**Kick-off: six-rotor folding crop-spraying drone, 16 L**

Farm-service cooperatives spray rice, maize and orchards for their members and buy their aircraft by yearly tender. Their crews drive from field to field, fly short sorties all day and do their own repairs. We need an aircraft for them, delivered without its battery. Plan for 2,000 a year.

What it must do:

- Carry 16 L (16 kg) of liquid and spray it all within 8 minutes, at up to 3.5 bar.
- Leave no more than 0.5 L in the tank when flying 10° nose down.
- Fly for 0.17 h (about 10 minutes) on one battery, at a mean draw of 4,800 W.
- Give at least 1.7 times its full take-off weight in thrust, for gusts and pull-outs.
- Weigh at most 19 kg empty and without battery, so that two people can lift it.
- Fold to 1,200 × 1,100 × 750 mm or less, standing on its own feet, to travel in a van. Open, it must stay within a 2.7 m circle.
- Be opened and folded by one person without tools. Nothing that holds it open may work loose in flight.
- Survive a 3 g landing with a full tank.
- Let a crew exchange one damaged arm with hand tools, leaving the others in place.

It works outdoors from −10 to 45 °C, in spray and dust, and is hosed down every evening.

The cooperatives already own the batteries: 12 cells, 44.4 V, 22 Ah, 5.8 kg, 173 × 237 mm in plan. Each has two separate 8 mm bullet connectors, a socket on plus and a shrouded pin on minus. It must be impossible to connect one the wrong way round. Crews change batteries between sorties, so the pack must be reachable without removing covers.

## Design

**1. Weights and loads first**

My mass budget is 15.4 kg dry. Adding up the parts gives about 16.8 kg, so I size for the heavier figure. With 16 kg of liquid and a 5.8 kg battery, take-off mass is 38.6 kg, or 6.4 kgf per rotor in hover.

- Full throttle: I expect 12.3 kgf (121 N) from each rotor.
- Arm moment: 121 N × 0.384 m = 46 N·m at the fold, and 121 N × 0.689 m = 83 N·m where the arm enters its clamp.
- Landing at 3 g: 38.6 × 9.81 × 3 / 4 = 284 N per leg.

**2. Arms that hang down, umbrella fashion**

The rotor axes stand 814 mm from the centre and from each other. A propeller of 763 mm leaves about 50 mm between tips. Each arm folds 430 mm out, with 384 mm beyond the pivot.

Folding the arms sideways loses. The pivots are also 430 mm apart, so each motor axis would land 46 mm from the next pivot. The motor's 44 mm radius would hit that hinge. Hanging down, the arms clear each other and their guards stop about 39 mm above the ground.

One-piece propellers lose too. A hanging propeller's axis is only about 105 mm above the ground, so an upright blade would strike it. Laid level, the propellers would cross their neighbours. The blades therefore fold, and a foam holder on each arm keeps them still on the road.

**3. A fold that thrust pushes shut**

The pivot lies 24 mm under the tube's axis. Lift swings the arm up into a fixed hood that reaches 76 mm past the pivot. If the tube bears at the hood's mouth, the force there is 46 / 0.076 = 0.6 kN. The nylon hood's creep and fatigue under it at 45 °C have yet to be worked out. The M5 pivot bolt works in double shear.

A collar screws over the hood and over a keel under the moving tube. It holds the arm up when the rotor stops. An over-centre latch would be quicker, but it needs adjusting and can spring open. The M54 × 6 thread has a lead angle of 2.2°, which any friction above tan 2.2° = 0.04 holds at rest. Five turns lock it, and an O-ring brakes the collar on the tube when it is slid back. Lowering an arm takes about 1.3 kg × 9.81 × 0.384 m = 5 N·m, by hand and without a damper.

The hinge parts and collar are PA6-GF30. The tubes are bought carbon, 40 × 37 mm.

**4. A centre that lets one arm out**

Two 6061-T6 plates, 46 mm apart, hold six pairs of die-cast clamp halves. Carbon sheet would be lighter, but press nuts need ductile metal. The lower plate is 3.04 mm because it also carries the legs; the upper is 2.28 mm.

Each clamp grips 49 mm of tube with four M4 screws. A fifth passes through clamp and tube. At that hole the tube sees 121 N × 0.698 m = 84 N·m on 1,450 mm³, or 58 MPa before stress concentration.

**5. Rotors**

| | Hover | Full throttle |
|---|---|---|
| Speed | 3,170 rpm | 4,400 rpm |
| Torque | 2.1 N·m | 4.1 N·m |

I buy an IPX6 drive unit with motor, controller and tube clamp in one, rated 3 N·m and 5.6 N·m at peak. Full throttle is thus a short-time rating. Two 6901 bearings carry the shaft, and a circlip passes the lift to the lower one.

The blades are carbon-filled PA6-CF30. In PA6-GF30 I estimate flutter at 4,500 rpm when warm and wet, only 2% above full throttle, where aircraft usually keep 15%: 1.15 × 4,400 = 5,060 rpm. That takes (5,060 / 4,500)² = 1.26 times the stiffness. Carbon in place of glass about doubles it in bending. If only half of that gain reaches the blade's twist, flutter moves to 4,500 × √1.5 = 5,500 rpm.

A blade of about 77 g, centred 165 mm out, pulls 0.077 × 0.165 × 461² = 2.7 kN. On 163 mm² beside its bush that is 17 MPa on average; the peak at the bore and its fatigue, warm and wet, must be calculated before release. An 8 mm pin, held by hub and cap, takes the pull. A disc spring gives 0.22 N·m of friction against 0.10 N·m from the blade's weight, so a blade stays where it is put.

**6. Tank, battery and legs as one block**

The tank hangs between the legs on four M6 screws. Hanging it from the body would put brackets into the gap where the battery goes in. The pack lies in a 178 × 242 × 12 mm bay in the tank's roof, under two straps and two elastic cords.

The floor falls from both ends to a well forward of the middle, so that less is left behind in forward flight. The lower flanks slope inwards, and two dimples make room for the front nozzles when folded.

The legs are 25.4 mm square tube, 1.2 mm thick, leaning out 20°. This puts the skids 566 mm apart. At the tank's bolt hole a landing gives 284 N × 0.096 m = 27 N·m on 600 mm³, or 45 MPa; the 7° splay adds about 11.

**7. Four nozzles, on the front and side arms**

Rear nozzles would follow the same tracks as the front ones and add no width. The outer nozzles are 1.64 m apart. Size 015 tips pass about 0.59 L/min each at 3 bar, so 16 L takes 16 / 2.36 = 6.8 minutes.

At 3.5 bar and 2.55 L/min the liquid needs 15 W. The pump's motor gives 0.25 N·m × 314 rad/s = 79 W. Suction hose is 10 mm, the main 8 mm and the branches 6 mm.

**8. Current, leads and water**

Hover takes 6 × 18.5 + 4 = 115 A and full throttle 304 A. The plugs bear 200 A, and 400 A for 10 s. Plus is a shrouded pin and minus a socket, so the pack fits one way only.

Without a fuse a chafed loom could catch fire. Each drive has one of 60 A on the power board, above the 50 A of full throttle; it stops only the arm that has shorted already.

Looms and hoses run inside the tubes, with loose half turns that give the 28 mm the fold takes up. Rubber bungs close the tubes. The canopy laps 4 mm over the lower shell and sheds water outwards.

**9. Making 2,000 a year**

- Shells: moulded ASA, 2.2 mm walls, drafted; side holes drilled.
- Blades: moulded PA6-CF30; pivot bores reamed.
- Hinges, leg seats and skid tees: moulded PA6-GF30; pivot bores reamed.
- Clamp halves: die-cast A380, one shape for top and bottom.
- Tank: rotomoulded HDPE over 18 blind inserts, which suits a closed hollow body. Neck and sump are spin-welded on.
- Collar and filler cap: moulded, with threads cut on a lathe to avoid unscrewing cores.
- Frame plates: laser-cut. Hatches: routed laminate.
- Hubs and caps: milled. Legs, skids, braces and lances: sawn and drilled.

**10. Assembly and repair**

1. Fit nuts, power board, posts and clamps to the lower plate; close with the upper plate, screws slack.
2. Add manifold, lower shell, boots, legs, braces and skids.
3. Slide in the equipped tank from the rear.
4. Build each arm on the bench with its lines inside. Push it through its boot to the clamp's stop, fit the fifth screw and tighten.
5. Plug in looms and hoses through the hatches; fit avionics and canopy.

An arm comes out the same way, once canopy and hatches are off and its lines are unplugged.

**11. Check against the brief**

- 16 L: to be tested; I estimate 17.1 L capacity.
- Emptying in 8 minutes at up to 3.5 bar: to be tested; 6.8 calculated at 3 bar, and the pump is rated for 3.5.
- Residue at 10°: to be tested; about 0.3 L estimated.
- 0.17 h at 4,800 W mean: to be tested. Full-tank hover draws 5.1 kW and falls as the tank empties. Even at 115 A, 0.17 h uses 19.6 of 22 Ah; the test must include −10 °C, where a pack gives less.
- Thrust ratio 1.7: to be tested; 6 × 12.3 / 38.6 = 1.9 expected on a full pack. At 44.4 V the motors turn only 4,440 rpm unloaded, so I still have to work out the thrust with the pack's sag at 304 A.
- Empty mass 19 kg: 16.8 kg by sum; to be weighed.
- Folded size: met, about 1,062 × 970 × 639 mm of 1,200 × 1,100 × 750.
- Open circle: met, 2 × (0.814 + 0.381) = 2.39 m of 2.7.
- Folding without tools: met; collars turn by hand and an arm takes 5 N·m. Lock security: to be tested under vibration; only friction holds the collar, so it needs a catch if it turns.
- 3 g landing: to be tested. The leg sees 45 + 11 = 56 MPa, or 112 if one skid takes it all, against a yield of about 240; the moulded seats and tees and the tank's inserts need drop tests.
- One arm exchanged: met, with hand tools, unless the arm has shorted. Then it is missed: the blown fuse is soldered to the power board, and renewing it takes a soldering iron.
- Battery access: open. No cover is in the way, and the gap between tank and belly, 456 − 319 = 137 mm, passes a pack up to about 130 mm high; the buyer must tell us the pack's height. Polarity: met.
- Weather and washing: to be tested.

Weak spots, of which I accept only the last; the others must be put right or pass their tests before release:

- Blade flutter, 5,500 rpm when warm and wet, is only an estimate, on a part that can fly off at people. It needs a spin test: the blades must show no flutter, warm and wet, below 5,060 rpm.
- The need for a main fuse is missed: the model has none in the red battery lead, which could catch fire if it chafes. It takes a slow fuse of about 250 A, through which full throttle puts 304 / 250 = 1.2 times its rating, for 10 s at most. Soldered in behind the plug it would hang loose on the lead. A fixed seat close to the pack has to be worked out, with room for the lead's bends. The fuse must then be shown to carry full throttle at 45 °C, since one that blows in flight drops the aircraft.
- The drive fuses must be tested on a full pack: they must carry full throttle at 45 °C, and a dead short in one arm must blow that drive's fuse alone.
- The drive fuses are soldered in, so a crew can't renew a blown one with hand tools. They need seats on the power board that let them be exchanged through the hatch.
- The dry mass is over my own budget.

design.py (build123d, millimetres) builds the pieces and their assembly, and ends with product, the parts list, where each made piece names the folder of its shop programs. Its other words: bodies: what moves as one, the first standing still; joins: how the copies of a body hold; joints: a tree, each at 0 in the pose drawn; stops: copies that meet at the end of a range; cables: drawn only; order: each copy with the way it comes from, and how far; show: about six seconds of the product at work; carries: the load of its use; yearly: how many are made in a year; spec: the ratings, loads, sizes and flows of such a product; drives: what moves each axis; tools: tool points with their payload; balances: it walks, flies, swims or balances. Part 1 of 3:

FILE: design.py
"""Six-rotor folding crop sprayer, 16 L, with its arms folded for transport and no battery on board."""
import math
from functools import cache

from build123d import *


# ---- Layout. Arms 1 to 6: front left, front right, right, rear right, rear left, left.
ARM_Z = 520                                # arm axes over the floor
HINGE_R, OUTER_ARM = 430, 384              # centre to fold pivot, pivot to rotor axis
PIVOT_DROP = 24                            # the pivot lies under the tube
AZIMUTHS = (240, 300, 0, 60, 120, 180)
FOLDS = (96, 98, 97, 98, 98, 95)
FOLD_STOP = 98
COLLARS_AT = (168, 148, 52, 150, 150, 77)  # pivot to the collar's mouth
HOLDERS_AT = (84, 66, 110, 92, 100, 135)   # pivot to the foam holder
SPRAY_ARMS = (0, 1, 2, 5)
PIVOT_SIDES = (1, -1, -1, -1, 1, 1)        # the bolts' heads face forward
DRAFT = 1

# ---- Arm tubes and hinge
TUBE_D, TUBE_BORE = 40, 37
INNER_TUBE = (76, HINGE_R - 12)            # from the centre
OUTER_TUBE = (20, OUTER_ARM - 66)          # from the pivot
SLEEVE_R, SLEEVE_BACK = 23.5, 66
SLEEVE_RIBS = (-23, -44, -64.5)
SLEEVE_RIVETS = (-24, -52)
CHEEK, CHEEK_DEPTH, CHEEK_BACK, BLOCK_END, BLOCK_TOP = 24.5, 36, 29, 22, 25.6
PIVOT_CORE, PIVOT_HOLE = 4.6, 5.03
FORK_BACK = 9                              # pivot to the web that stops the fold
STOP_RIBS = ((-12, 3), (0, 5.4), (12, 3))   # place and width of the gussets behind that web
HEEL, LUG_WEB = ((FORK_BACK, 8), (FORK_BACK + 0.1, 13)), 4.5   # behind and under the pivot when folded; it bears low, on its middle web
HOOD_END, HOOD_DEPTH = 76, 10
THREAD_D, THREAD_PITCH, THREAD_START = 54, 6, 31   # M54 x 6, lead angle 2.2 deg
CREST_D = 51                               # the moulded ridges are cut short
KEEL_W, KEEL_END, KEEL_RIVETS, KEEL_SINK = 22, 74, (55, 67), 6.2
LUG_R = 6.5
LUG_POCKET = [(4.8, -20.8), (15.3, -20.8), (15.3, -25), (12.6, -28.4), (6.6, -28.6), (4.8, -27.4)]
COLLAR_D, COLLAR_L, COLLAR_THREAD, COLLAR_SEAT, COLLAR_RIM = 58, 58, 29, 52, 1.5
COLLAR_BORE, COLLAR_RELIEF = 47.6, (54.2, 10)
RING_BORE, RING_CORD = 39.5, 2             # the O-ring that brakes the collar on the tube
RING_GROOVE, RING_Z = (43.4, 2.65), 55     # diameter, width and middle of its groove: 15 % of squeeze, a lip on each side
RIVET_HOLE, KEEL_HOLE, BOND = 4.1, 3.3, 0.1   # for blind rivets of 4 and 3.2; least bond line
BUNG_AT, BUNG_D, BUNG_T = 80, 37.6, 6      # shuts each tube at its root
LOOM, SIGNAL, BRANCH = (8, 7, -5), (3, -5, 8), (6, -7, -5)   # diameter, y and z in the tube of a drive's power loom, its signal lead and a nozzle's hose

# ---- Centre frame
PLATE_T, LOWER_PLATE_T, UPPER_PLATE_T, SADDLE_H = 3, 3.04, 2.28, 23   # covers; stock gauges of the two frame plates
DECK_LOW, DECK_HIGH = ARM_Z - SADDLE_H, ARM_Z + SADDLE_H   # the plates' inner faces
SADDLE_FROM, SADDLE_TO, SADDLE_W, SADDLE_GAP = 74, 125, 60, 0.3
SADDLE_BOLTS = [(r, t) for r in (80, 119) for t in (-25, 25)]
SADDLE_MIDDLE, SADDLE_NIP = (SADDLE_FROM + SADDLE_TO) / 2, 0.04   # each half stands this much closer than the tube
RETAINER_R = 116                           # a fifth screw goes through clamp and tube
SADDLE_PINS, SADDLE_PIN, PIN_PLAY = (82, 100), (5, 2), 0.25   # two pins set each half in its plate; diameter, height
SADDLE_KEY = (5, 3)                        # a peg of each half enters the other
POSTS = [(138, 40), (138, -40), (-138, 40), (-138, -40), (0, -112), (0, 112)]
POST_D, LOWER_PLATE_W = 6.35, 298
HATCH_D, ACCESS_D, ACCESS_SCREW_R = 112, 142, 64
BOARD_R, BOARD_T, BOARD_LIFT, BOARD_SCREW_R, BOARD_HOLE = 48, 2, 6, 47, 3.2
VOLTS, DRIVE_AMPS, PUMP_AMPS, MODULE_AMPS = 44.4, 50, 3.4, 0.6   # one drive at full throttle, the pump, the power module
AUX_AZIMUTHS, AUX_R = (30, 150), 34        # XT30 sockets of the pump and the power module
BOARD_Z = DECK_LOW + BOARD_LIFT
BATTERY_PADS, BATTERY_HOLE, LEAD_D = ((-6, -11), (-6, 11)), 6.4, 8   # plus, minus; 6 AWG
SOCKET, SOCKET_R = (17.3, 15.6, 8.2), 50   # XT60
SOCKET_PINS = (SOCKET_R - 15.4, 3.6)
DRIVE_FUSE, DRIVE_FUSE_R = (12, 5, 4), 24.5   # length, width and height; between the battery's pads and each socket
HOSE_HOLE = (60, -17)                      # along and across each spray arm
MANIFOLD_Y, MANIFOLD_SCREW = 93, (18, 12)
MODULE_X = 92                              # receiver on the right, power module on the left
LEAD_HOLE, CAMERA_HOLE = (36, 52), (0, -86)
ACCESS_HOLES = (26, 38)
LEAD_CLIPS, CLIP_REACH = [(4, -66, -1), (-24, -48, 1)], 12   # x, y and the side of the screw

# ---- Shells
WALL, SHELL_DRAFT = 2.2, 2.2
LAP, LAP_PLAY = 4, 0.1                     # the canopy's rim laps over a tongue of the lower shell and sheds water outwards
SHELL_SIDES = [(0, 157), (25, 161), (60, 157), (90, 150)]   # direction and distance of each side of one quarter
CROWN_H, CROWN_R = 52, 640
SCOOP_W, SCOOP_LIP, SCOOP_SLOPE = 100, 26.5, 11
SIDE_DEPTH, APRON_DEPTH, APRON_W = SADDLE_H + LOWER_PLATE_T + WALL, 44, 256
BELLY = (114, 284, 64)
BELLY_PLATE, BELLY_OPENING = (90, 250), (70, 96, 62)   # a flush hatch; width, length and middle of the two openings under it
BELLY_SCREWS = [(x, y) for x in (-30, 30) for y in (-118, 118)]
BOOT_D, BOOT_GROOVE, BOOT_R = 53, 46.4, 155.6
CAMERA = (104, 36, 16)
CAMERA_Z, LAMP_X, CAMERA_SCREW = 498, 35, 22
GROMMET_Z = 466
GROMMETS = [(-1, -92), (-1, -72), (1, 92), (1, 52), (1, 72)]   # side, y: battery leads and feed hose, then two thin leads
THIN_LEAD = 4
AERIALS, LEAD_Z = (-20, 20), 508           # holes for the aerials and the antenna's lead
MAST_R, MAST_H, PUCK_D = 217, 108, 60
MAST_ROD = (4, 23, 104)                    # diameter, from, to

# ---- Drive unit, from the rotor axis on the tube's axis
MOTOR_D, MOTOR_SEAM, MOTOR_TOP, MOUNT_FLOOR = 88, 13, 50, -30
STATOR = (81, 18, 36)                      # diameter, stack, teeth
STACK_Z, BEARINGS_Z = 19, (13, 34)
SHAFT_WASHER = (15.6, 12, 0.5)             # on a circlip, it passes the rotor's lift to the lower bearing's inner ring
CIRCLIP_T, CIRCLIP_GROOVE = 1, (11.5, 1.1)   # DIN 471 12 x 1; diameter and width of its groove
CIRCLIP_BACK, CIRCLIP_GAP, CIRCLIP_LUG = 1.8, 3.3, (3.4, 3.3, 1.7)   # width, height and hole of a lug
CIRCLIP_Z = BEARINGS_Z[0] - SHAFT_WASHER[2] - CIRCLIP_T
CLAMP_BACK, CLAMP_RIVET = 106, -80         # a rivet through clamp and tube sets the rotor upright
CLAMP_SCREWS = [(x, y) for x in (-96, -86) for y in (-27, 27)]
HUB_SCREWS = [(x, y) for x in (-9, 9) for y in (-13, 13)]
FOOT_X, FOOT_SCREW = 7, 16
HOSE_EXIT = -52

# ---- Propeller 30 x 11 in
# A blade of 77 g pulls 1.4 kN in hover and 2.7 kN at full throttle: 9 and 17 MPa in its bushed eye. Its thick inner half and carbon filling put flutter at about 5,500 rpm, warm and wet.
BLADE_PIVOT, BLADE_L, BLADE_FOLD = 38, 343, 92.5
ROOT_D, ROOT_T, ROOT_L, PIN_D, BUSH_D = 28, 10, 14, 8, 10
TONGUE = (40, 20, 1.6)                     # the root runs out into the aerofoil: end, width and thickness there
ROOT_WEB, ROOT_RIM = (3.5, -1.9), 3.6      # both faces are cored down to a web (top, underside), between a boss round the bush and a rim
# A disc spring presses each root with 140 N between a steel shim and a PTFE washer: 0.22 N m of drag, twice the blade's weight
SPRING, SPRING_FITTED, SHIM, WASHER_T = (16, 8.2, 0.4, 0.9), 0.6, (14, 8.1, 0.5), 1.6   # outside, inside, thickness, free height
HUB_L, HUB_W, HUB_T, HUB_FLANGE, CAP_T = 98, 22, 6, (26, 34), 5
HUB_POST, HUB_BOLT = (14, 23.6), 19
ROOT_Z = HUB_T + SPRING_FITTED + SHIM[2]
HUB_H = ROOT_Z + ROOT_T + WASHER_T
BLADE_ROWS = [(11, 25, 0, 5, 0), (34, 36, -2, 5.6, 11), (60, 52, -3, 6, 17), (92, 63, -4, 6, 16), (130, 62, -4, 5.8, 14), (170, 56, -3, 5, 12),
              (214, 48, -2, 4.1, 10), (258, 39, -1, 3.2, 9), (302, 29, 0, 2.4, 8), (345, 18, 0, 1.8, 7)]   # station, chord, offset, thickness, pitch
BLADE_Z = MOTOR_TOP + ROOT_Z + ROOT_T / 2
HOLDER_T, HOLDER_BORE = 16, 37
HOLDER = [(47, 90), (60, BLADE_Z), (52, 10), (40, -28), (17, -28)]
HOLDER_SLOT, HOLDER_SLIT = (27, 46, 10), (52, 1)   # middle, length and width of a blade's slot; place and gap of the lips that shut it

# ---- Landing gear
LEG, LEG_WALL, LEG_R = 25.4, 1.2, 3
LEG_LEAN, LEG_SPLAY = 20, 7
LEG_TOP = (110, 82, DECK_LOW - LOWER_PLATE_T)
SKID_D, SKID_L, SKID_Z, SKID_HOLE = 19.05, 520, 19, 4.3
CUSHION_D, CUSHION_BORE, CUSHION_L = 38, 18.5, 88
LEG_SPAN = (LEG_TOP[2] - SKID_Z) / math.cos(math.radians(LEG_LEAN)) / math.cos(math.radians(LEG_SPLAY))
LEG_FROM, LEG_TO = 14, LEG_SPAN - 18       # down the leg's axis
LEG_BOLTS = (38, LEG_TO - 20)
BRACE_AT, SPACER_AT = 175, 227
PLUG, PLUG_L = 22.6, 34
SEAT_T = 4
SEAT_FLANGE = [(93, 55), (127, 55), (126, 97), (114, 107.5), (93, 107.5)]
SEAT_WINDOW = [(91.5, 53.5), (129.5, 53.5), (129.5, 94), (127, 99.5), (114.5, 109), (91.5, 109)]   # in the lower shell
SEAT_SCREWS = [(99, 102), (115, 101.5), (99, 61), (120, 61)]
TEE_D, TEE_L = 26, 56
TEE_SCREW = 21
BRACE, BRACE_HOLE = (19.05, 3), 5.5
BRACE_SLEEVE, SLEEVE_WAY = (7.94, 1.2, LEG - LEG_WALL), 8.1   # diameter, wall, length; its hole in the leg
TANK_GAP, SPACER_D, SPACER_HOLE = 7, 15.875, 8.5
LEG_BOLT_HOLE, TANK_BOLT_HOLE = 5.3, 6.4

# ---- Tank
TANK_WALL, TANK_R = 3, 10
TANK_TOP, TANK_FLOOR, TANK_END = 319, 160, 200
WELL_Z, WELL_L, TANK_HEEL = 152, 50, (150, 170)   # the floor falls from both ends to a well forward of the middle
BAY, BAY_Y = (178, 242, 12), 10            # width, length and depth of the battery's bay, for a pack of 173 x 237
STRAP_W, STRAP_T, STRAP_X, STRAPS_Y = 25, 1.5, 110, (-20, 80)
TANK_BELT = (266, 246)
FILLER_Y, FILLER_R, FILLER_TOP = -255, 56, 326
NECK_D, NECK_TOP, NECK_BORE, NECK_SPIGOT, NECK_THROAT = 101.6, 350, 90, 84, 78
CHIN = ((-311, 218), (-262, 174))
EYES = [(x, -85, 328) for x in (-122, 122)]
OUTLET_Y, OUTLET_D, OUTLET_H, OUTLET_FLANGE = -45, 24, 14, 36
DIMPLE_R, DIMPLE_AT = 60, (116, -144, 141)    # room for the front nozzles
NECK_PITCH, NECK_CORE, NECK_THREAD_Z, NECK_CREST = 6, 97, 8, 1.8   # trapezoidal; cap and neck overlap by 2 a side
THREAD_PLAY, CAP_GROOVE, CAP_RELIEF = 0.3, 2.2, (2, 6)   # on the radius; width at the root of the cap's thread; start and width of its relief
CAP_D, CAP_H, CAP_WALL, CAP_RIBS = 107, 22, 2.5, 18
CAP_SKIRT = CAP_WALL + 1 - CAP_H
GASKET_T, GASKET_GAP = 2, 1.25             # closed-cell EPDM foam, free and as a hand's 2.5 N m on the cap squeezes it
VENT_X = -26
PUMP_Z, PUMP_FEET = 244, [(x, z) for x in (-32, 32) for z in (-26, 26)]
METER_AT, METER_FEET = (88, 232), (-21, 21)

# ---- Spray lance
ROD_D, ROD_WALL, ROD_L = 14.29, 1.6, 173
ROD_PORT, ROD_PORT_D = 43.5, 8.5
FOOT_L, FOOT_H, FOOT_T = 44, 38, 4
NOZZLE_PINCH, MAST_PINCH, EARS = (-14, 8.5), 27, 8   # screws of the two slit collars; width over their ears
NOZZLE_Z = MOUNT_FLOOR - FOOT_T - ROD_L
ELBOW_AT, ELBOW_TILT, ELBOW_REACH = (-62, 0, -60), 15, 21
HOSE_D, HOSE_BORE, HOSE_BEND, HOSE_GRIP = 6, 4, 15, 12

# head diameter, head height, key; across flats, hexagon height, height
CAP_HEAD = {3: (5.5, 3, 2.5), 4: (7, 4, 3), 6: (10, 6, 5)}
BUTTON_HEAD = {3: (5.7, 1.65, 2), 4: (7.6, 2.2, 2.5), 5: (9.5, 2.75, 3)}
LOCK_NUT = {3: (5.5, 2.4, 4), 4: (7, 3.2, 5), 5: (8, 4.7, 6.2)}
CLINCH_NUT = {3: (6.3, 1.5, 4.2), 4: (7.9, 2, 5.4)}
WASHER = {4: (9, 4.3, 0.8), 5: (10, 5.3, 1), 6: (12, 6.4, 1.6)}
TANK_INSERT = {4: (8, 10, 1, 11.5), 6: (10, 13, 1.5, 14)}   # across the hexagon, head, its height, depth of the bore
INSERT_WAIST = (3, 6.5)                    # from, to, under the head

UP = (Align.CENTER, Align.CENTER, Align.MIN)
DOWN = (Align.CENTER, Align.CENTER, Align.MAX)
X, Y, Z = Vector(1, 0, 0), Vector(0, 1, 0), Vector(0, 0, 1)


# ---- Helpers
def sin(a):
    return math.sin(math.radians(a))


def cos(a):
    return math.cos(math.radians(a))


def tan(a):
    return math.tan(math.radians(a))


def polar(azimuth, r, t=0):
    return r * cos(azimuth) - t * sin(azimuth), r * sin(azimuth) + t * cos(azimuth)


def facing(point, direction):
    """A place whose z points along direction."""
    return Plane(origin=point, z_dir=direction).location


def level(x=0, y=0, z=0):
    return Plane((x, y, z))


def at(place, *point):
    return tuple((place * Pos(*point)).position)


def way(place, direction):
    return tuple(Vector(at(place, *direction)) - place.position)


def boss(start, direction, d, length, mode=Mode.ADD):
    with Locations(facing(start, direction)):
        Cylinder(d / 2, length, align=UP, mode=mode)


def bore(start, direction, d, length):
    boss(start, direction, d, length, Mode.SUBTRACT)


def block(x, y, z, mode=Mode.ADD):
    with Locations((sum(x) / 2, sum(y) / 2, sum(z) / 2)):
        Box(x[1] - x[0], y[1] - y[0], z[1] - z[0], mode=mode)


def profile(points, plane=Plane.XY, r=0, inset=0):
    """A closed outline, drawn in by inset, with corners of radius r."""
    turn = sum(a[0] * b[1] - a[1] * b[0] for a, b in zip(points, [*points[1:], points[0]]))
    with BuildSketch(plane) as sketch:
        Polygon(*(points if turn > 0 else points[::-1]), align=None)
        if inset:
            offset(amount=-inset, kind=Kind.INTERSECTION)
        if r:
            fillet(sketch.vertices(), r)
    return sketch.sketch


def mirrored(half):
    return [*half, *((-a, b) for a, b in reversed(half))]


def rounded(w, h, r, plane=Plane.XY):
    with BuildSketch(plane) as sketch:
        if 2 * r >= min(w, h):
            SlotOverall(max(w, h), min(w, h), rotation=0 if w > h else 90)
        else:
            RectangleRounded(w, h, r)
    return sketch.sketch


def disc(d, plane=Plane.XY):
    with BuildSketch(plane) as sketch:
        Circle(d / 2)
    return sketch.sketch


def hexagon(flats, plane=Plane.XY):
    with BuildSketch(plane) as sketch:
        RegularPolygon(flats / 2, 6, major_radius=False)
    return sketch.sketch


def turned(points, mode=Mode.ADD):
    """Revolves (radius, z) about z."""
    revolve(profile(points, Plane.XZ), Axis.Z, mode=mode)


def turned_x(points, mode=Mode.ADD):
    """Revolves (x, radius) about x."""
    revolve(profile(points, Plane.XY), Axis.X, mode=mode)


def both_ways(sketch, amount, taper, mode=Mode.ADD):
    extrude(sketch, amount, both=True, taper=taper, mode=mode)


def helical_ridge(root, crest, root_width, crest_width, pitch, turns):
    """A right-handed thread about z that starts on the x axis; root and crest are radii."""
    with BuildPart() as ridge:
        with BuildLine() as path:
            Helix(pitch, pitch * turns, root)
        sweep(profile([(root, -root_width / 2), (crest, -crest_width / 2), (crest, crest_width / 2), (root, root_width / 2)], Plane.XZ), path.line, is_frenet=True)
    return ridge.part


def ring(outside, inside, height):
    with BuildPart() as part:
        Cylinder(outside / 2, height, align=UP)
        Cylinder(inside / 2, height, align=UP, mode=Mode.SUBTRACT)
    return part.part


# ---- Places
def leg_place(sx, sy):
    """z runs up the leg, from the underside of the lower plate."""
    return Pos(sx * LEG_TOP[0], sy * LEG_TOP[1], LEG_TOP[2]) * Rot(0, -sx * LEG_LEAN, 0) * Rot(sy * LEG_SPLAY, 0, 0)


def leg_x(z):
    return LEG_TOP[0] + (LEG_TOP[2] - z) * tan(LEG_LEAN)


CORNERS = [(1, 1), (-1, -1), (-1, 1), (1, -1)]
ARMS = [Rot(0, 0, a) * Pos(0, 0, ARM_Z) for a in AZIMUTHS]
HINGES = [arm * Pos(HINGE_R, 0, 0) for arm in ARMS]
OUTERS = [hinge * Pos(0, 0, -PIVOT_DROP) * Rot(0, fold, 0) * Pos(0, 0, PIVOT_DROP) for hinge, fold in zip(HINGES, FOLDS)]
DRIVES = [outer * Pos(OUTER_ARM, 0, 0) for outer in OUTERS]
HUBS = [drive * Pos(0, 0, MOTOR_TOP) * Rot(0, 0, 90) for drive in DRIVES]
BLADES = [[hub * Pos(s * BLADE_PIVOT, 0, BLADE_Z - MOTOR_TOP) * Rot(0, 0, 90 + s * (BLADE_FOLD - 90)) for s in (1, -1)] for hub in HUBS]
LANCES = [DRIVES[k] * Pos(FOOT_X, 0, 0) for k in SPRAY_ARMS]
ELBOWS = [DRIVES[k] * Pos(ELBOW_AT) * Rot(0, ELBOW_TILT, 0) for k in SPRAY_ARMS]
SOCKETS = [Rot(0, 0, a) * Pos(SOCKET_R, 0, BOARD_Z + BOARD_T) for a in AZIMUTHS]
DRIVE_FUSES = [Rot(0, 0, a) * Pos(DRIVE_FUSE_R, 0, BOARD_Z + BOARD_T) for a in AZIMUTHS]
LEGS = [leg_place(*c) for c in CORNERS]
OUTWARD = [leg * Rot(0, 0, 90 - 90 * sx) for leg, (sx, sy) in zip(LEGS, CORNERS)]   # x points away from the tank
SPACERS = [leg * Pos(-LEG / 2, 0, -SPACER_AT) * Rot(0, 90, 0) for leg in OUTWARD]   # z points out through the leg
TEES = [leg * Pos(0, 0, -LEG_SPAN) * Rot(0, 0, 90 - 90 * sy) * Rot(-LEG_SPLAY, 0, 0) for leg, (sx, sy) in zip(LEGS, CORNERS)]
SKID_X, TEE_Y = leg_x(SKID_Z), at(LEGS[0], 0, 0, -LEG_SPAN)[1]
SKIDS = [Pos(sx * SKID_X, 0, SKID_Z) * Rot(0, -sx * LEG_LEAN, 0) * Rot(0, 0, 90 - 90 * sx) for sx in (1, -1)]
BRACE_POINT = at(LEGS[0], -LEG / 2 - BRACE[1] / 2, 0, -BRACE_AT)
BRACES = [Pos(sx * BRACE_POINT[0], 0, BRACE_POINT[2]) * Rot(0, -sx * LEG_LEAN, 0) for sx in (1, -1)]
BOARD_SCREWS = [polar(a, BOARD_SCREW_R) for a in (90, 210, 330)]
ACCESS_SCREWS = [polar(a, ACCESS_SCREW_R) for a in AZIMUTHS]
ARM_BOLTS = [polar(a, *p) for a in AZIMUTHS for p in SADDLE_BOLTS] + [polar(a, RETAINER_R) for a in AZIMUTHS]
SADDLE_PIN_HOLES = [(*polar(a, r), SADDLE_PIN[0] + PIN_PLAY) for a in AZIMUTHS for r in SADDLE_PINS]
SEAT_BOLTS = [(sx * x, sy * y) for sx, sy in CORNERS for x, y in SEAT_SCREWS]
MANIFOLD_SCREWS = [(s * MANIFOLD_SCREW[0], MANIFOLD_Y + MANIFOLD_SCREW[1]) for s in (1, -1)]
PLATE_WAYS = [*(polar(AZIMUTHS[k], *HOSE_HOLE) for k in SPRAY_ARMS), LEAD_HOLE]
CLIP_SCREWS = [(x + s * CLIP_REACH, y) for x, y, s in LEAD_CLIPS]
NOSE_Y = -(SHELL_SIDES[-1][1] - (ARM_Z - CAMERA_Z) * tan(SHELL_DRAFT))
NOSE = Pos(0, NOSE_Y, CAMERA_Z) * Rot(90 + SHELL_DRAFT, 0, 0)   # z points forward
BELLY_DRAFT = 6
BELLY_X = BELLY[0] / 2 - (ARM_Z - SIDE_DEPTH - GROMMET_Z) * tan(BELLY_DRAFT)
GROMMET_PLACES = [facing((s * BELLY_X, y, GROMMET_Z), (s * cos(BELLY_DRAFT), 0, -sin(BELLY_DRAFT))) for s, y in GROMMETS]
LEAD_AZIMUTH, LEAD_R = SHELL_SIDES[1][0], SHELL_SIDES[1][1] - (ARM_Z - LEAD_Z) * tan(SHELL_DRAFT)
GROMMET_PLACES += [facing((*polar(LEAD_AZIMUTH, LEAD_R), LEAD_Z), (*polar(LEAD_AZIMUTH, cos(SHELL_DRAFT)), -sin(SHELL_DRAFT)))]
BELLY_SEAT = PLATE_T - BELLY[2]
REAR_Y = SHELL_SIDES[-1][1] - (ARM_Z - LEAD_Z) * tan(SHELL_DRAFT)
AERIAL_PLACES = [facing((x, REAR_Y, LEAD_Z), (0, cos(SHELL_DRAFT), -sin(SHELL_DRAFT))) for x in AERIALS]
MAST = ARMS[2] * Pos(MAST_R, 0, 0)
CAP = Pos(0, FILLER_Y, NECK_TOP + GASKET_GAP)
OUTLET = Pos(0, OUTLET_Y, WELL_Z)
OUTLET_ELBOW = OUTLET * Pos(0, 0, -OUTLET_H) * Rot(0, 0, 90) * Rot(180, 0, 0)
INSERT_FLANGE = TANK_INSERT[4][2]
PUMP = Pos(0, TANK_END + INSERT_FLANGE, PUMP_Z)
PUMP_AXIS = 27
METER = Pos(METER_AT[0], TANK_END + INSERT_FLANGE, METER_AT[1])
CHIN_WAY = Vector(0, CHIN[1][1] - CHIN[0][1], CHIN[0][0] - CHIN[1][0]).normalized()
BIG_INSERTS = [spacer * Pos(0, 0, -TANK_GAP) for spacer in SPACERS]
STRAP_ENDS = [(s * STRAP_X, y, TANK_TOP) for y in STRAPS_Y for s in (1, -1)]
SMALL_INSERTS = [*(facing((x, TANK_END, PUMP_Z + z), Y) for x, z in PUMP_FEET), *(facing((METER_AT[0] + x, TANK_END, METER_AT[1]), Y) for x in METER_FEET),
                 *(facing(p, Z) for p in EYES + STRAP_ENDS), *(facing((x, CHIN[1][0] - 19, CHIN[1][1] + 19 * CHIN_WAY.Y / CHIN_WAY.Z), CHIN_WAY) for x in (-35, 35))]
BATTERY_PLUGS = [Pos(-93, -92, 326) * Rot(0, -6, 0), Pos(-101, -72, 328)]


# ---- Shells
def shell_plan(inset, r):
    """The twelve-sided plan of the body."""
    sides = sorted({((s * a + turn) % 360, d - inset) for a, d in SHELL_SIDES for s in (1, -1) for turn in (0, 180)})
    corners = [((p * sin(b) - q * sin(a)) / sin(b - a), (q * cos(a) - p * cos(b)) / sin(b - a)) for (a, p), (b, q) in zip(sides, sides[1:] + sides[:1])]
    return profile(corners, r=r)


def boot_notches():
    for azimuth in AZIMUTHS:
        bore((*polar(azimuth, BOOT_R - 8), 0), (*polar(azimuth, 1), 0), BOOT_GROOVE, 16)


@cache
def canopy_form(inset):
    """Outside (inset 0) or inside (inset WALL) of the canopy."""
    floor = SADDLE_H + UPPER_PLATE_T
    with BuildPart() as form:
        extrude(shell_plan(inset, 8 - inset), CROWN_H + 5, taper=SHELL_DRAFT)
        with Locations((0, 0, CROWN_H - CROWN_R)):
            Sphere(CROWN_R - inset, rotation=(0, 90, 0), mode=Mode.INTERSECT)
        fillet(form.faces().filter_by(GeomType.SPHERE)[0].edges(), 4 - inset)
        ramp = Plane(Pos(0, -SHELL_SIDES[-1][1], SCOOP_LIP) * Rot(90 + SCOOP_SLOPE, 0, 0))
        scoop = profile(mirrored([(SCOOP_W / 2, 0), (SCOOP_W / 2 + 36, 30)]), ramp.offset(10), r=4 + inset, inset=-inset)
        extrude(scoop, -190, mode=Mode.SUBTRACT)
        with Locations(*((x, y, floor + WALL - inset) for x, y in POSTS)):   # screw wells
            Cone(3.8 + inset, 4.8 + inset, 28, align=UP, mode=Mode.SUBTRACT)
    return form.part


def make_canopy():
    with BuildPart() as canopy:
        add(canopy_form(0))
        add(canopy_form(WALL), mode=Mode.SUBTRACT)
        extrude(shell_plan(WALL / 2 - LAP_PLAY, 8 - WALL / 2), LAP + 0.3, taper=DRAFT, mode=Mode.SUBTRACT)
        boot_notches()
        for x, y in POSTS:
            bore((x, y, SADDLE_H + UPPER_PLATE_T), Z, 3.4, WALL)
    return canopy.part


@cache
def tub_form(inset):
    """Outside or inside of the lower shell: shallow sides, an apron before the legs, and the belly."""
    with BuildPart() as form:
        extrude(shell_plan(inset, 8 - inset), inset - APRON_DEPTH, taper=SHELL_DRAFT)
        fillet(form.faces().sort_by(Axis.Z)[0].edges(), 3 - inset)
        for s in (1, -1):
            step = [(s * APRON_W / 2, -SIDE_DEPTH), (s * 200, -SIDE_DEPTH), (s * 200, -70), (s * (APRON_W / 2 - 1.5), -70)]
            extrude(profile(step, Plane.XZ, r=1 + inset, inset=-inset), 200, both=True, mode=Mode.SUBTRACT)
        shrink = inset / cos(BELLY_DRAFT)
        extrude(rounded(BELLY[0] - 2 * shrink, BELLY[1] - 2 * shrink, 10 - shrink, Plane.XY.offset(-SIDE_DEPTH)), SIDE_DEPTH - BELLY[2] + inset, taper=BELLY_DRAFT)
        fillet(form.faces().sort_by(Axis.Z)[0].edges(), 3 - inset)
        rebate = rounded(*(size + 0.6 + 2 * inset for size in BELLY_PLATE), 6.3 + inset, level(z=BELLY_SEAT + inset))
        extrude(rebate, -2 * PLATE_T, taper=-2, mode=Mode.SUBTRACT)
    return form.part


def shell_holes():
    """Start, direction and diameter of the holes that are drilled in the lower shell."""
    lift = Pos(0, 0, -ARM_Z)
    holes = [(at(lift * place, 0, 0, 0), way(place, -Z), 12) for place in GROMMET_PLACES]
    holes += [(at(lift * NOSE, x, 6, 0), way(NOSE, -Z), d) for x, d in ((-CAMERA_SCREW, 3.4), (0, 7), (CAMERA_SCREW, 3.4))]
    holes += [(at(lift * place, 0, 0, 0), way(place, -Z), 6) for place in AERIAL_PLACES]
    return holes + [((0, 0, BELLY_SEAT + WALL), tuple(-Z), 7)]   # takes the sprue away


def make_lower_shell(drilled=True):
    with BuildPart() as tongue:
        extrude(shell_plan(WALL / 2, 8 - WALL / 2), LAP, taper=DRAFT)
        extrude(shell_plan(WALL, 8 - WALL), LAP, taper=-0.6, mode=Mode.SUBTRACT)
    with BuildPart() as shell:
        add(tub_form(0))
        add(tub_form(WALL), mode=Mode.SUBTRACT)
        add(tongue.part)
        boot_notches()
        for sx, sy in CORNERS:
            window = profile([(sx * x, sy * y) for x, y in SEAT_WINDOW], Plane.XY.offset(WALL + 0.5 - SIDE_DEPTH), r=3)
            extrude(window, -20, taper=-0.6, mode=Mode.SUBTRACT)
        for x, y in POSTS[:4]:
            bore((x, y, -SIDE_DEPTH), Z, 3.4, WALL)
        width, length, middle = BELLY_OPENING
        for s in (1, -1):
            extrude(rounded(width, length, 6, level(0, s * middle, BELLY_SEAT)), WALL, taper=-DRAFT, mode=Mode.SUBTRACT)
        with Locations(*((x, y, BELLY_SEAT) for x, y in BELLY_SCREWS)):   # bosses for heat-set inserts
            Cone(4.1, 3.9, 8, align=UP)
            Cone(2, 1.93, 6.5, align=UP, mode=Mode.SUBTRACT)
        for start, direction, d in shell_holes() if drilled else ():
            bore(Vector(start) - Vector(direction), direction, d, WALL + 2)
    return shell.part


def make_arm_boot():
    """z runs out along the arm, from the middle of the shell's wall."""
    r, groove, rim = TUBE_D / 2, BOOT_GROOVE / 2, BOOT_D / 2
    with BuildPart() as boot:
        turned([(r, -4), (rim - 1.5, -4), (rim - 1.5, -1.6), (groove, -1.6), (groove, 1.4), (rim, 1.4), (rim, 5), (r + 1.5, 9), (r, 9)])
        fillet(boot.edges().filter_by(GeomType.CIRCLE).filter_by(lambda e: e.radius > rim - 0.1).sort_by(Axis.Z)[-1], 3)
    return boot.part


def make_arm_bung():
    """Rubber; z runs out along the arm. It hugs the lines, and keeps water that enters at the open hinge out of the body."""
    with BuildPart() as bung:
        Cylinder(BUNG_D / 2, BUNG_T, align=UP)
        for d, y, z in (LOOM, SIGNAL, BRANCH):
            bore((y, z, 0), Z, d, BUNG_T)
    return bung.part


# ---- Centre plates. The two that carry arms and legs are aluminium, as stiff as carbon sheet
def lower_plate_holes():
    """x, y, diameter."""
    holes = [(x, y, CLINCH_NUT[4][2]) for x, y in ARM_BOLTS + SEAT_BOLTS + CLIP_SCREWS]
    holes += [(x, y, 3.4) for x, y in POSTS + BOARD_SCREWS] + [(x, y, CLINCH_NUT[3][2]) for x, y in MANIFOLD_SCREWS]
    return holes + SADDLE_PIN_HOLES + [(x, y, 12) for x, y in PLATE_WAYS] + [(0, 0, 56)]


def upper_plate_holes():
    holes = [(x, y, 4.5) for x, y in ARM_BOLTS] + [(x, y, CLINCH_NUT[3][2]) for x, y in ACCESS_SCREWS]
    return holes + SADDLE_PIN_HOLES + [(x, y, 3.4) for x, y in POSTS] + [(*CAMERA_HOLE, 12), (0, 0, HATCH_D)]


def access_plate_holes():
    return [(x, y, 3.4) for x, y in ACCESS_SCREWS] + [(sx * ACCESS_HOLES[0], sy * ACCESS_HOLES[1], 18) for sx, sy in CORNERS]


def belly_plate_holes():
    """Four for the screws, and two drains."""
    return [(x, y, 3.4) for x, y in BELLY_SCREWS + [(0, s * 100) for s in (1, -1)]]


def plate(outline, holes, thickness=PLATE_T):
    with BuildPart() as part:
        extrude(outline, thickness)
        with BuildSketch():
            for x, y, d in holes:
                with Locations((x, y)):
                    Circle(d / 2)
        extrude(amount=thickness, mode=Mode.SUBTRACT)
    return part.part


def make_lower_plate():
    with BuildSketch() as outline:
        add(shell_plan(5, 6))
        Rectangle(LOWER_PLATE_W, LOWER_PLATE_W, mode=Mode.INTERSECT)
        with PolarLocations(BOOT_R + 10, len(AZIMUTHS)):   # room for the boots
            Circle(18, mode=Mode.SUBTRACT)
    return plate(outline.sketch, lower_plate_holes(), LOWER_PLATE_T)


def make_upper_plate():
    return plate(profile(mirrored([(42, -124), (92, -98), (146, -46), (146, 46), (92, 98), (42, 124)]), r=6), upper_plate_holes(), UPPER_PLATE_T)


def make_access_plate():
    return plate(disc(ACCESS_D), access_plate_holes())


def make_belly_plate():
    return plate(rounded(*BELLY_PLATE, 6), belly_plate_holes())


def make_root_saddle(drilled=True):
    """Half of an arm's root clamp, die-cast, on the tube's axis; x is the distance from the drone's centre."""
    gap, length, side = SADDLE_GAP, SADDLE_TO - SADDLE_FROM, SADDLE_BOLTS[1][1]
    middle, (key, key_h) = level(SADDLE_MIDDLE, 0, gap), SADDLE_KEY
    with BuildPart() as pockets:
        for s in (1, -1):
            extrude(rounded(length - 7, 30, 1.5, Plane(middle.origin + Vector(0, s * 22, 2.5))), SADDLE_H, taper=-2 * DRAFT)
        bore((SADDLE_FROM, 0, 0), X, TUBE_D + 5, length)
        with Locations(*((r, t, gap) for r, t in SADDLE_BOLTS)):
            Cone(4.9, 4.1, SADDLE_H, align=UP, mode=Mode.SUBTRACT)
        with Locations((SADDLE_MIDDLE, -side, gap)):
            Cone(4.7, 4.3, key_h + 2.5, align=UP, mode=Mode.SUBTRACT)
    with BuildPart() as saddle:
        extrude(rounded(length, SADDLE_W, 3, middle), SADDLE_H - gap, taper=DRAFT)
        add(pockets.part, mode=Mode.SUBTRACT)
        bore((INNER_TUBE[0], 0, -SADDLE_NIP), X, TUBE_D, length)
        bore((SADDLE_FROM - 1, 0, 0), X, TUBE_BORE - 1, length)   # leaves the depth stop
        with Locations(*SADDLE_BOLTS):
            Cone(2.9, 2.2, SADDLE_H, align=UP, mode=Mode.SUBTRACT)
        with Locations(*((r, 0, SADDLE_H) for r in SADDLE_PINS)):
            Cone(SADDLE_PIN[0] / 2, SADDLE_PIN[0] / 2 - 0.2, SADDLE_PIN[1], align=UP)
        with Locations(facing((SADDLE_MIDDLE, side, gap), -Z)):
            Cone(key / 2, key / 2 - 0.2, key_h, align=UP)
        with Locations((SADDLE_MIDDLE, -side, gap)):
            Cone(key / 2 + 0.05, key / 2 - 0.15, key_h, align=UP, mode=Mode.SUBTRACT)
        if drilled:
            bore((RETAINER_R, 0, 0), Z, RIVET_HOLE + 0.1, SADDLE_H)
    return saddle.part


POST_THREAD, POST_DRILL, POST_CHAMFER = 10, 13, 0.3


def make_standoff():
    length = 2 * SADDLE_H
    with BuildPart() as post:
        Cylinder(POST_D / 2, length, align=UP)
        chamfer(post.edges().filter_by(GeomType.CIRCLE), POST_CHAMFER)
        for z, direction in ((0, Z), (length, -Z)):
            bore((0, 0, z), direction, 3, POST_THREAD)
            bore((0, 0, z), direction, 2.5, POST_DRILL)
    return post.part


def make_power_board():
    with BuildPart() as board:
        extrude(profile([polar(a + 30, BOARD_R / cos(30)) for a in sorted(AZIMUTHS)]), BOARD_T)
        for points, d in ((BOARD_SCREWS, BOARD_HOLE), (BATTERY_PADS, BATTERY_HOLE), ([polar(a, SOCKET_PINS[0], s * SOCKET_PINS[1]) for a in AZIMUTHS for s in (1, -1)], 2.7)):
            for x, y in points:
                bore((x, y, 0), Z, d, BOARD_T)
    return board.part


# ---- Arms and hinges; x runs out along the tube's axis, from the pivot, or for the inner tube from the drone's centre
def make_inner_arm_tube():
    with BuildPart() as tube:
        turned_x([(x, d / 2) for x, d in zip((*INNER_TUBE, *INNER_TUBE[::-1]), (TUBE_D, TUBE_D, TUBE_BORE, TUBE_BORE))])
        bore((RETAINER_R, 0, -TUBE_D), Z, RIVET_HOLE + 0.1, 2 * TUBE_D)
        for x in SLEEVE_RIVETS:
            bore((HINGE_R + x, -TUBE_D, 0), Y, RIVET_HOLE, 2 * TUBE_D)
    return tube.part


def make_outer_arm_tube():
    with BuildPart() as tube:
        turned_x([(x, d / 2) for x, d in zip((*OUTER_TUBE, *OUTER_TUBE[::-1]), (TUBE_D, TUBE_D, TUBE_BORE, TUBE_BORE))])
        for x in KEEL_RIVETS:
            bore((x, 0, 0), -Z, KEEL_HOLE, TUBE_D)
        bore((OUTER_ARM + CLAMP_RIVET, 0, 0), Z, RIVET_HOLE, TUBE_D)
    return tube.part


def thread_ridges(count, centre, half):
    """Arcs of the collar's thread round the tube's axis, half degrees to each side of the keel (centre 0) or the crown (centre 180)."""
    arc = helical_ridge(SLEEVE_R - 1, CREST_D / 2, 5.5, 2.1, THREAD_PITCH, half / 180)
    with BuildPart() as ridges:
        for k in range(count):
            with Locations(Rot(0, 90, 0) * Pos(0, 0, THREAD_START + THREAD_PITCH * (k + (180 - centre - half) / 360)) * Rot(0, 0, centre - half)):
                add(arc)
    return ridges.part


@cache
def fork_room():
    """The channel of the hinge sleeve in which the outer arm swings."""
    r = TUBE_D / 2 + 0.25
    with BuildPart() as room:
        with BuildSketch(Plane.YZ.offset(-FORK_BACK - 2)):
            with Locations((0, -0.2)):
                Circle(r)
            add(profile(mirrored([(r, -0.2), (r + 60 * tan(0.6), -60)])))
        extrude(amount=HOOD_END + 30)
        lean = tan(0.6)
        back = [(-FORK_BACK + 57 * lean, 30), (-FORK_BACK - 40 * lean, -67), (-30, -67), (-30, 30)]
        extrude(profile(back, Plane.XZ), 30, both=True, mode=Mode.SUBTRACT)
    return room.part


@cache
def web_room():
    """The pocket between the cheeks, behind the stop web."""
    with BuildPart() as room:
        extrude(rounded(80, TUBE_D + 0.6, 2, level(-FORK_BACK - 43.3, 0, -8)), -60, taper=-0.6)
    return room.part


@cache
def sleeve_room():
    """The bonded seat of the inner tube, and the cable way."""
    end, r = INNER_TUBE[1] - HINGE_R, TUBE_D / 2 + BOND
    with BuildPart() as room:
        turned_x([(-80, 0), (-80, r + (80 + end) * tan(0.5)), (end, r), (end, 17), (2 - FORK_BACK, 16.9), (2 - FORK_BACK, 0)])
    return room.part


def make_hinge_sleeve(drilled=True):
    """The fixed half: a barrel on the inner tube, two cheeks, and a threaded hood that the outer arm swings up into."""
    with BuildPart() as ridges:
        add(thread_ridges(4, 180, 88))
        extrude(profile(mirrored([(SLEEVE_R - 0.4, 3), (SLEEVE_R - 2.5, 30)]), Plane.YZ), HOOD_END, mode=Mode.INTERSECT)
    with BuildPart() as hood:
        turned_x([(1, 0), (1, SLEEVE_R), (HOOD_END - 3, SLEEVE_R), (HOOD_END, SLEEVE_R - 1), (HOOD_END, 0)])
        side = [(0, -HOOD_DEPTH), (HOOD_END - 6, -HOOD_DEPTH), (HOOD_END + 1, -3), (HOOD_END + 1, 30), (0, 30)]
        extrude(profile(side, Plane.XZ), 30, both=True, mode=Mode.INTERSECT)
    with BuildPart() as gussets:
        for y, width in STOP_RIBS:
            section = mirrored([(width / 2 + 0.2, -15), (width / 2, -CHEEK_DEPTH)])
            extrude(profile([(y + a, z) for a, z in section], Plane.YZ.offset(-FORK_BACK - 2)), -28)
        extrude(profile([(-FORK_BACK, -15), (-FORK_BACK, 0.3 - CHEEK_DEPTH), (5 - CHEEK_BACK, 0.3 - CHEEK_DEPTH), (-38, -15)], Plane.XZ), 20, both=True, mode=Mode.INTERSECT)
    with BuildPart() as sleeve:
        cheek = [(-CHEEK_BACK, 6), (-CHEEK_BACK, -CHEEK_DEPTH), (10, -CHEEK_DEPTH), (BLOCK_END - 0.3, -22), (BLOCK_END - 0.3, 6)]
        both_ways(profile(cheek, Plane.XZ, r=5), CHEEK, 0.6)
        add(web_room(), mode=Mode.SUBTRACT)
        boss((-SLEEVE_BACK, 0, 0), X, 2 * SLEEVE_R, SLEEVE_BACK + 2)
        for x in SLEEVE_RIBS:
            turned_x([(x - 1.2, SLEEVE_R - 1), (x - 0.6, CHEEK - 0.1), (x + 0.6, CHEEK - 0.1), (x + 1.2, SLEEVE_R - 1)])
        with BuildSketch(Plane.YZ):
            Circle(CHEEK - 0.1)
            Polygon((0, BLOCK_TOP), (-10, BLOCK_TOP - 0.3), (-17, 15), (17, 15), (10, BLOCK_TOP - 0.3), align=None)
        extrude(amount=BLOCK_END)
        for x in SLEEVE_RIVETS:
            with Locations(facing((x, 0, 0), Y)):
                Cylinder(4.5, 2 * CHEEK)
        add(gussets.part)
        add(hood.part)
        add(ridges.part)
        add(fork_room(), mode=Mode.SUBTRACT)
        add(sleeve_room(), mode=Mode.SUBTRACT)
        bore((0, -CHEEK, -PIVOT_DROP), Y, PIVOT_HOLE if drilled else PIVOT_CORE, 2 * CHEEK)
        for x in SLEEVE_RIVETS if drilled else ():
            bore((x, -CHEEK, 0), Y, RIVET_HOLE, 2 * CHEEK)
    return sleeve.part


def make_hinge_knuckle(drilled=True):
    """The moving half: a plug in the outer tube, the pivot lug with its stop heel, and a threaded keel under the tube."""
    r, seat = TUBE_D / 2, TUBE_BORE / 2 - BOND
    heel = [(t * sin(FOLD_STOP) - back * cos(FOLD_STOP), -PIVOT_DROP - back * sin(FOLD_STOP) - t * cos(FOLD_STOP)) for back, t in HEEL]
    with BuildPart() as keel:
        turned_x([(10, r - 1), (10, SLEEVE_R), (KEEL_END - 3, SLEEVE_R), (KEEL_END, SLEEVE_R - 1.2), (KEEL_END, r - 1)])
        add(tube_room(), mode=Mode.SUBTRACT)
        add(thread_ridges(3, 0, 35))
        block((0, KEEL_END), (-KEEL_W / 2, KEEL_W / 2), (-30, 0), Mode.INTERSECT)
    with BuildPart() as knuckle:
        turned_x([(-6, 0), (-6, r), (OUTER_TUBE[0], r), (OUTER_TUBE[0], seat), (OUTER_TUBE[0] + 11, seat - 0.1), (OUTER_TUBE[0] + 12, seat - 0.8), (OUTER_TUBE[0] + 12, 0)])
        extrude(profile([(-7, -4), (7, r + 1), (-7, r + 1)], Plane.XZ), 30, both=True, mode=Mode.SUBTRACT)
        with BuildSketch(Plane.XZ) as lug:
            with Locations((0, -PIVOT_DROP)):
                Circle(LUG_R)
            add(profile([(-5.5, -6), (-5.5, -PIVOT_DROP - 2), (0, -PIVOT_DROP - 6), *heel, (18.5, -PIVOT_DROP - 2), (18.5, -6)]))
        both_ways(lug.sketch, r, 0.6)
        add(keel.part)
        add(knuckle_room(), mode=Mode.SUBTRACT)
        for s in (1, -1):
            extrude(profile(LUG_POCKET, Plane.XZ.offset(-s * LUG_WEB / 2), r=1), r, dir=s * Y, taper=-0.6, mode=Mode.SUBTRACT)
            with Locations(facing((0, 0, -PIVOT_DROP), s * Y)):
                Cone(PIVOT_CORE / 2 - 0.2, PIVOT_CORE / 2, r, align=UP, mode=Mode.SUBTRACT)
        if drilled:
            bore((0, -r, -PIVOT_DROP), Y, PIVOT_HOLE, 2 * r)
        for x in KEEL_RIVETS if drilled else ():
            bore((x, 0, -r + 1), -Z, KEEL_HOLE, 6)
            with Locations(facing((x, 0, -SLEEVE_R - 1), Z)):
                Cone(KEEL_SINK / 2 + 1, KEEL_SINK / 2 - 2, 3, align=UP, mode=Mode.SUBTRACT)
    return knuckle.part


@cache
def knuckle_room():
    with BuildPart() as room:
        turned_x([(-8, 0), (-8, 16.3), (OUTER_TUBE[0], 16), (OUTER_TUBE[0] + 13, 16.15), (OUTER_TUBE[0] + 13, 0)])
        extrude(rounded(31.6, 18, 4, Plane((-8, 0, -9), Y, X)), 23, taper=0.6)
    return room.part


def tube_room():
    """All that the knuckle's outer slide forms: the plug, and the keel's seat on the tube."""
    r, end = TUBE_D / 2 + BOND, KEEL_END + 20
    with BuildPart() as room:
        turned_x([(OUTER_TUBE[0], 0), (OUTER_TUBE[0], r), (end, r + (end - OUTER_TUBE[0]) * tan(0.55)), (end, 0)])
    return room.part


def make_lock_collar(blank=False):
    """z runs from the threaded mouth to the neck, which slides on the tube and bears on the hood's end. The blank is the moulding, before its thread and groove are cut."""
    r, major, minor, neck = COLLAR_D / 2, THREAD_D / 2, COLLAR_BORE / 2, TUBE_D / 2 + 0.2
    relief, relief_end = COLLAR_RELIEF[0] / 2, COLLAR_THREAD + COLLAR_RELIEF[1]
    pilot = minor - (COLLAR_SEAT - relief_end) * tan(0.7)
    mouth = [(minor, relief_end), (minor + relief_end * tan(0.7), 0)] if blank else \
        [(minor, relief_end), (relief, relief_end), (relief, COLLAR_THREAD), (major, COLLAR_THREAD), (major, 0)]
    with BuildPart() as collar:
        turned([(r + COLLAR_RIM, 0), (r + COLLAR_RIM, COLLAR_RIM), (r, COLLAR_RIM + 1), (r - 0.6, COLLAR_L), (neck, COLLAR_L), (neck + 0.08, COLLAR_SEAT), (pilot, COLLAR_SEAT), *mouth])
        fillet(collar.edges().filter_by(GeomType.CIRCLE).group_by(Axis.Z)[-1].sort_by(SortBy.RADIUS)[-1], 5)
        if not blank:
            bore((0, 0, RING_Z - RING_GROOVE[1] / 2), Z, *RING_GROOVE)
    return collar.part


def make_collar_cushion_ring():
    with BuildPart() as cushion:
        Torus((RING_BORE + RING_CORD) / 2, RING_CORD / 2)
    return cushion.part


def make_blade_holder():
    """Foam; x across the arm, y towards the blades. Each blade is pushed into its slot between two lips, which shut behind it."""
    (middle, length, width), (lips, gap) = HOLDER_SLOT, HOLDER_SLIT
    way_in = [(lips - 7, width / 2 - 1), (lips - 1, gap / 2), (lips + 1, gap / 2), (lips + 10, 3.5)]
    with BuildPart() as holder:
        with BuildSketch():
            add(profile(mirrored([*HOLDER, (15, -10)]), r=2))
            Circle(HOLDER_BORE / 2, mode=Mode.SUBTRACT)
            for s in (1, -1):
                with Locations((s * middle, BLADE_Z)):
                    SlotOverall(length, width, mode=Mode.SUBTRACT)
                add(profile([(s * x, BLADE_Z + side * y) for side in (1, -1) for x, y in way_in[::side]]), mode=Mode.SUBTRACT)
        extrude(amount=HOLDER_T)
    return holder.part


# ---- Propeller
def blade_section(x, chord, shift, thickness, pitch):
    """An aerofoil across the blade, leading edge towards +y."""
    def point(f, side):
        half = 0.4 * f + thickness * 1.25 * math.sqrt(f) * (1 - f) * (1 + 0.45 * side * min(pitch, 8) / 8)
        y = shift + chord * (0.5 - f)
        return x, y, y * tan(pitch) + side * half
    steps = (1, 0.75, 0.5, 0.28, 0.12, 0.03)
    points = [*(point(f, 1) for f in steps), point(0, 1), *(point(f, -1) for f in steps[::-1])]
    skin = Edge.make_spline(points, parameters=list(range(len(points))))
    return Face(Wire([skin, Edge.make_line(points[-1], points[0])]))


def root_section(x, width, thickness, lift=0):
    """Six-sided: widest at the parting."""
    slope = thickness / 2 * tan(DRAFT)
    return profile(mirrored([(width / 2 - slope, -thickness / 2), (width / 2, 0), (width / 2 - slope, thickness / 2)]), Plane((x, 0, lift), Y, X))


@cache
def make_propeller_blade_ccw(reamed=True):
    """Blades are weighed, and fitted in pairs that match within 0.1 g."""
    tip, (end, width, thickness), inside = 10.5, TONGUE, ROOT_D - 2 * ROOT_RIM
    with BuildPart() as root:
        revolve(root_section(0, ROOT_D, ROOT_T) & Box(ROOT_D, ROOT_D, ROOT_D, align=(Align.CENTER, Align.MIN, Align.CENTER), mode=Mode.PRIVATE), Axis.Z, 180)
        loft([root_section(0, ROOT_D, ROOT_T), root_section(ROOT_L, ROOT_D, ROOT_T), root_section(end, width, thickness, 2)], ruled=True)
        for s, floor in zip((1, -1), ROOT_WEB):
            with BuildSketch(Plane.XY.offset(floor)):
                with Locations((end / 2, 0)):
                    SlotCenterToCenter(end, inside)
                Circle(BUSH_D / 2 + ROOT_RIM, mode=Mode.SUBTRACT)
            extrude(amount=s * ROOT_T / 2 - floor, taper=-2 * DRAFT, mode=Mode.SUBTRACT)
    with BuildPart() as blade:
        loft([blade_section(*row) for row in BLADE_ROWS])
        with BuildSketch(Plane.XY.offset(-10)):
            with Locations((BLADE_L - tip, 0)):
                Rectangle(30, 40, align=(Align.MIN, Align.CENTER))
                Circle(tip + 0.5, mode=Mode.SUBTRACT)
        extrude(amount=20, mode=Mode.SUBTRACT)
        add(root.part)
        bore((0, 0, -ROOT_T), Z, BUSH_D if reamed else BUSH_D - 0.4, 2 * ROOT_T)
    return blade.part


def make_propeller_blade_cw(reamed=True):
    with BuildPart() as blade:
        add(make_propeller_blade_ccw(reamed))
        mirror(about=Plane.XZ, mode=Mode.REPLACE)
    return blade.part

HUB_PILOT, PIN_HOLE = 10, PIN_D - 0.03


def hub_outline():
    with BuildSketch() as outline:
        SlotOverall(HUB_L, HUB_W)
        RectangleRounded(*HUB_FLANGE, 2.5)
        fillet(outline.vertices().filter_by(lambda v: abs(abs(v.X) - HUB_FLANGE[0] / 2) < 0.01 and abs(abs(v.Y) - HUB_W / 2) < 0.01), 3.3)
    return outline.sketch


def hub_post(side):
    return rounded(HUB_POST[1] - HUB_POST[0], HUB_W, 3, level(side * sum(HUB_POST) / 2))


def make_propeller_hub():
    """Sits on the rotor's pilot; two posts carry the cap and stop the folding blades."""
    with BuildPart() as hub:
        extrude(hub_outline(), HUB_T)
        for s in (1, -1):
            extrude(hub_post(s), HUB_H)
            bore((s * HUB_BOLT, 0, 0), Z, 4, HUB_H)
            bore((s * BLADE_PIVOT, 0, 0), Z, PIN_HOLE, HUB_T)
        bore((0, 0, 0), Z, HUB_PILOT, HUB_T)
        for x, y in HUB_SCREWS:
            bore((x, y, 0), Z, 3.4, HUB_T)
    return hub.part


CAP_SEAT, CAP_CHAMFER = 3.8, 1.5


def make_hub_cap():
    with BuildPart() as cap:
        extrude(rounded(HUB_L, HUB_W, HUB_W / 2), CAP_T)
        chamfer(cap.faces().sort_by(Axis.Z)[-1].edges(), CAP_CHAMFER)
        for s in (1, -1):
            bore((s * HUB_BOLT, 0, 0), Z, 4.5, CAP_T)
            bore((s * BLADE_PIVOT, 0, 0), Z, PIN_D + 0.1, CAP_SEAT)
    return cap.part


# ---- Landing gear; z runs up the leg, x away from the tank
def make_leg():
    with BuildPart() as leg:
        extrude(rounded(LEG, LEG, LEG_R, Plane.XY.offset(-LEG_TO)), LEG_TO - LEG_FROM)
        extrude(rounded(LEG - 2 * LEG_WALL, LEG - 2 * LEG_WALL, LEG_R - LEG_WALL), -LEG_SPAN, mode=Mode.SUBTRACT)
        for z, d, depth in leg_holes():
            bore((LEG / 2, 0, -z), -X, d, depth)
    return leg.part


def leg_holes():
    """Place, diameter and depth from the outer face."""
    return [*((z, LEG_BOLT_HOLE, LEG) for z in (*LEG_BOLTS, BRACE_AT)), (BRACE_AT, SLEEVE_WAY, 2 * LEG_WALL), (SPACER_AT, SPACER_HOLE, LEG)]


def seat_plane(depth):
    """A level plane, depth under the lower plate, in the frame of the rear right leg."""
    return Plane(LEGS[0].inverse() * Pos(0, 0, LEG_TOP[2] - depth))


@cache
def seat_room():
    """Two cores; the web between them bears the bolt's squeeze."""
    inside, web = PLUG - 5, 1.8
    with BuildPart() as room:
        for s in (1, -1):
            extrude(rounded(inside, (inside - web) / 2, 2, level(0, s * (inside + web) / 4, 12)), -12 - LEG_FROM - PLUG_L + 3, taper=0.6)
    return room.part


@cache
def make_leg_seat_right(drilled=True):
    """A level flange under the lower plate and a hollow plug in the top of the leg."""
    with BuildPart() as seat:
        extrude(rounded(LEG + 0.6, LEG + 0.6, LEG_R, Plane.XY.offset(10)), -10 - LEG_FROM, taper=0.6)
        split(bisect_by=seat_plane(0), keep=Keep.BOTTOM)
        extrude(profile(SEAT_FLANGE, seat_plane(SEAT_T / 2), r=3), SEAT_T / 2 / seat_plane(0).z_dir.Z, dir=Z, both=True)
        extrude(rounded(PLUG, PLUG, LEG_R - 1, Plane.XY.offset(-LEG_FROM)), -PLUG_L, taper=0.5)
        chamfer(seat.faces().sort_by(Axis.Z)[0].edges(), 0.8)
        add(seat_room(), mode=Mode.SUBTRACT)
        if drilled:
            bore((-LEG, 0, -LEG_BOLTS[0]), X, LEG_BOLT_HOLE, 2 * LEG)
            for point in SEAT_SCREWS:
                bore(seat_plane(-1).from_local_coords(point), -seat_plane(0).z_dir, 4.5, SEAT_T + 1.5)
    return seat.part


def make_leg_seat_left(drilled=True):
    with BuildPart() as seat:
        add(make_leg_seat_right(drilled))
        mirror(about=Plane.XZ, mode=Mode.REPLACE)
    return seat.part


TEE_STEM = Rot(LEG_SPLAY, 0, 0)


@cache
def tee_room():
    r = SKID_D / 2 + 0.15
    with BuildPart() as room:
        revolve(profile([(0, -40), (r + 40 * tan(0.5), -40), (r, 0), (r + 40 * tan(0.5), 40), (0, 40)]), Axis.Y)
    return room.part


def make_skid_tee(drilled=True):
    """y runs along the skid; the plug goes up into the leg."""
    shoulder, bolt = LEG_SPAN - LEG_TO, LEG_SPAN - LEG_BOLTS[1]
    stem = Plane(TEE_STEM * Plane.YZ.location)
    with BuildPart() as pockets:
        for s in (1, -1):
            for z0, z1 in ((7, bolt - 7), (bolt + 6, shoulder + PLUG_L - 3)):
                extrude(rounded(PLUG - 6, z1 - z0, 0.9, Plane(stem.location * Pos(0, (z0 + z1) / 2, s * 1.5))), s * LEG / 2, taper=-DRAFT)
            for y in (-6.7, 6.7):
                extrude(rounded(3.4, 8, 1, Plane(stem.location * Pos(y, bolt - 0.5, s * 1.5))), s * LEG / 2, taper=-DRAFT)
        bore((0, -TEE_L / 2, 0), Y, TEE_D, TEE_L)
    with BuildPart() as tee:
        boss((0, -TEE_L / 2, 0), Y, TEE_D, TEE_L)
        both_ways(profile(mirrored([(LEG / 2 + 0.1, 2), (LEG / 2 + 0.1, shoulder - 0.1)]), stem), LEG / 2, 0.5)
        both_ways(profile(mirrored([(PLUG / 2, 10), (PLUG / 2, shoulder + PLUG_L - 1), (PLUG / 2 - 1, shoulder + PLUG_L)]), stem), PLUG / 2, 0.5)
        with Locations(TEE_STEM * Pos(0, 0, shoulder + PLUG_L / 2 + 0.5)):
            with GridLocations(PLUG, PLUG, 2, 2):   # the tube's corners are round
                Box(2.4, 2.4, PLUG_L + 1, rotation=(0, 0, 45), mode=Mode.SUBTRACT)
        add(pockets.part, mode=Mode.SUBTRACT)
        with Locations(facing((0, TEE_SCREW, 0), X)):
            Cylinder(4.6, TEE_D + 1)
        add(tee_room(), mode=Mode.SUBTRACT)
        for s in (1, -1):
            with Locations(facing(at(TEE_STEM, 0, 0, bolt), s * X)):
                Cone(LEG_BOLT_HOLE / 2, LEG_BOLT_HOLE / 2 + 0.12, PLUG / 2, align=UP, mode=Mode.SUBTRACT)
        if drilled:
            bore((-TEE_D, TEE_SCREW, 0), X, SKID_HOLE, 2 * TEE_D)
    return tee.part


def make_skid():
    with BuildPart() as skid:
        boss((0, -SKID_L / 2, 0), Y, SKID_D, SKID_L)
        bore((0, -SKID_L / 2, 0), Y, SKID_D - 2 * LEG_WALL, SKID_L)
        for s in (1, -1):
            bore((-SKID_D, s * (TEE_Y + TEE_SCREW), 0), X, SKID_HOLE, 2 * SKID_D)
    return skid.part


def make_skid_cushion():
    return ring(CUSHION_D, CUSHION_BORE, CUSHION_L)


BRACE_L = 2 * BRACE_POINT[1] + 20


def make_side_brace():
    with BuildPart() as brace:
        Box(BRACE[1], BRACE_L, BRACE[0])
        for s in (1, -1):
            bore((-BRACE[1], s * BRACE_POINT[1], 0), X, BRACE_HOLE, 2 * BRACE[1])
    return brace.part


def make_brace_sleeve():
    """Goes through the leg's outer wall, so that the brace's bolt clamps solid metal."""
    d, wall, length = BRACE_SLEEVE
    return ring(d, d - 2 * wall, length)


SPACER_HEAD, SPIGOT_D, SPIGOT_L, SPIGOT_CHAMFER = TANK_GAP - TANK_INSERT[6][2], SPACER_HOLE - 0.1, LEG, 0.3
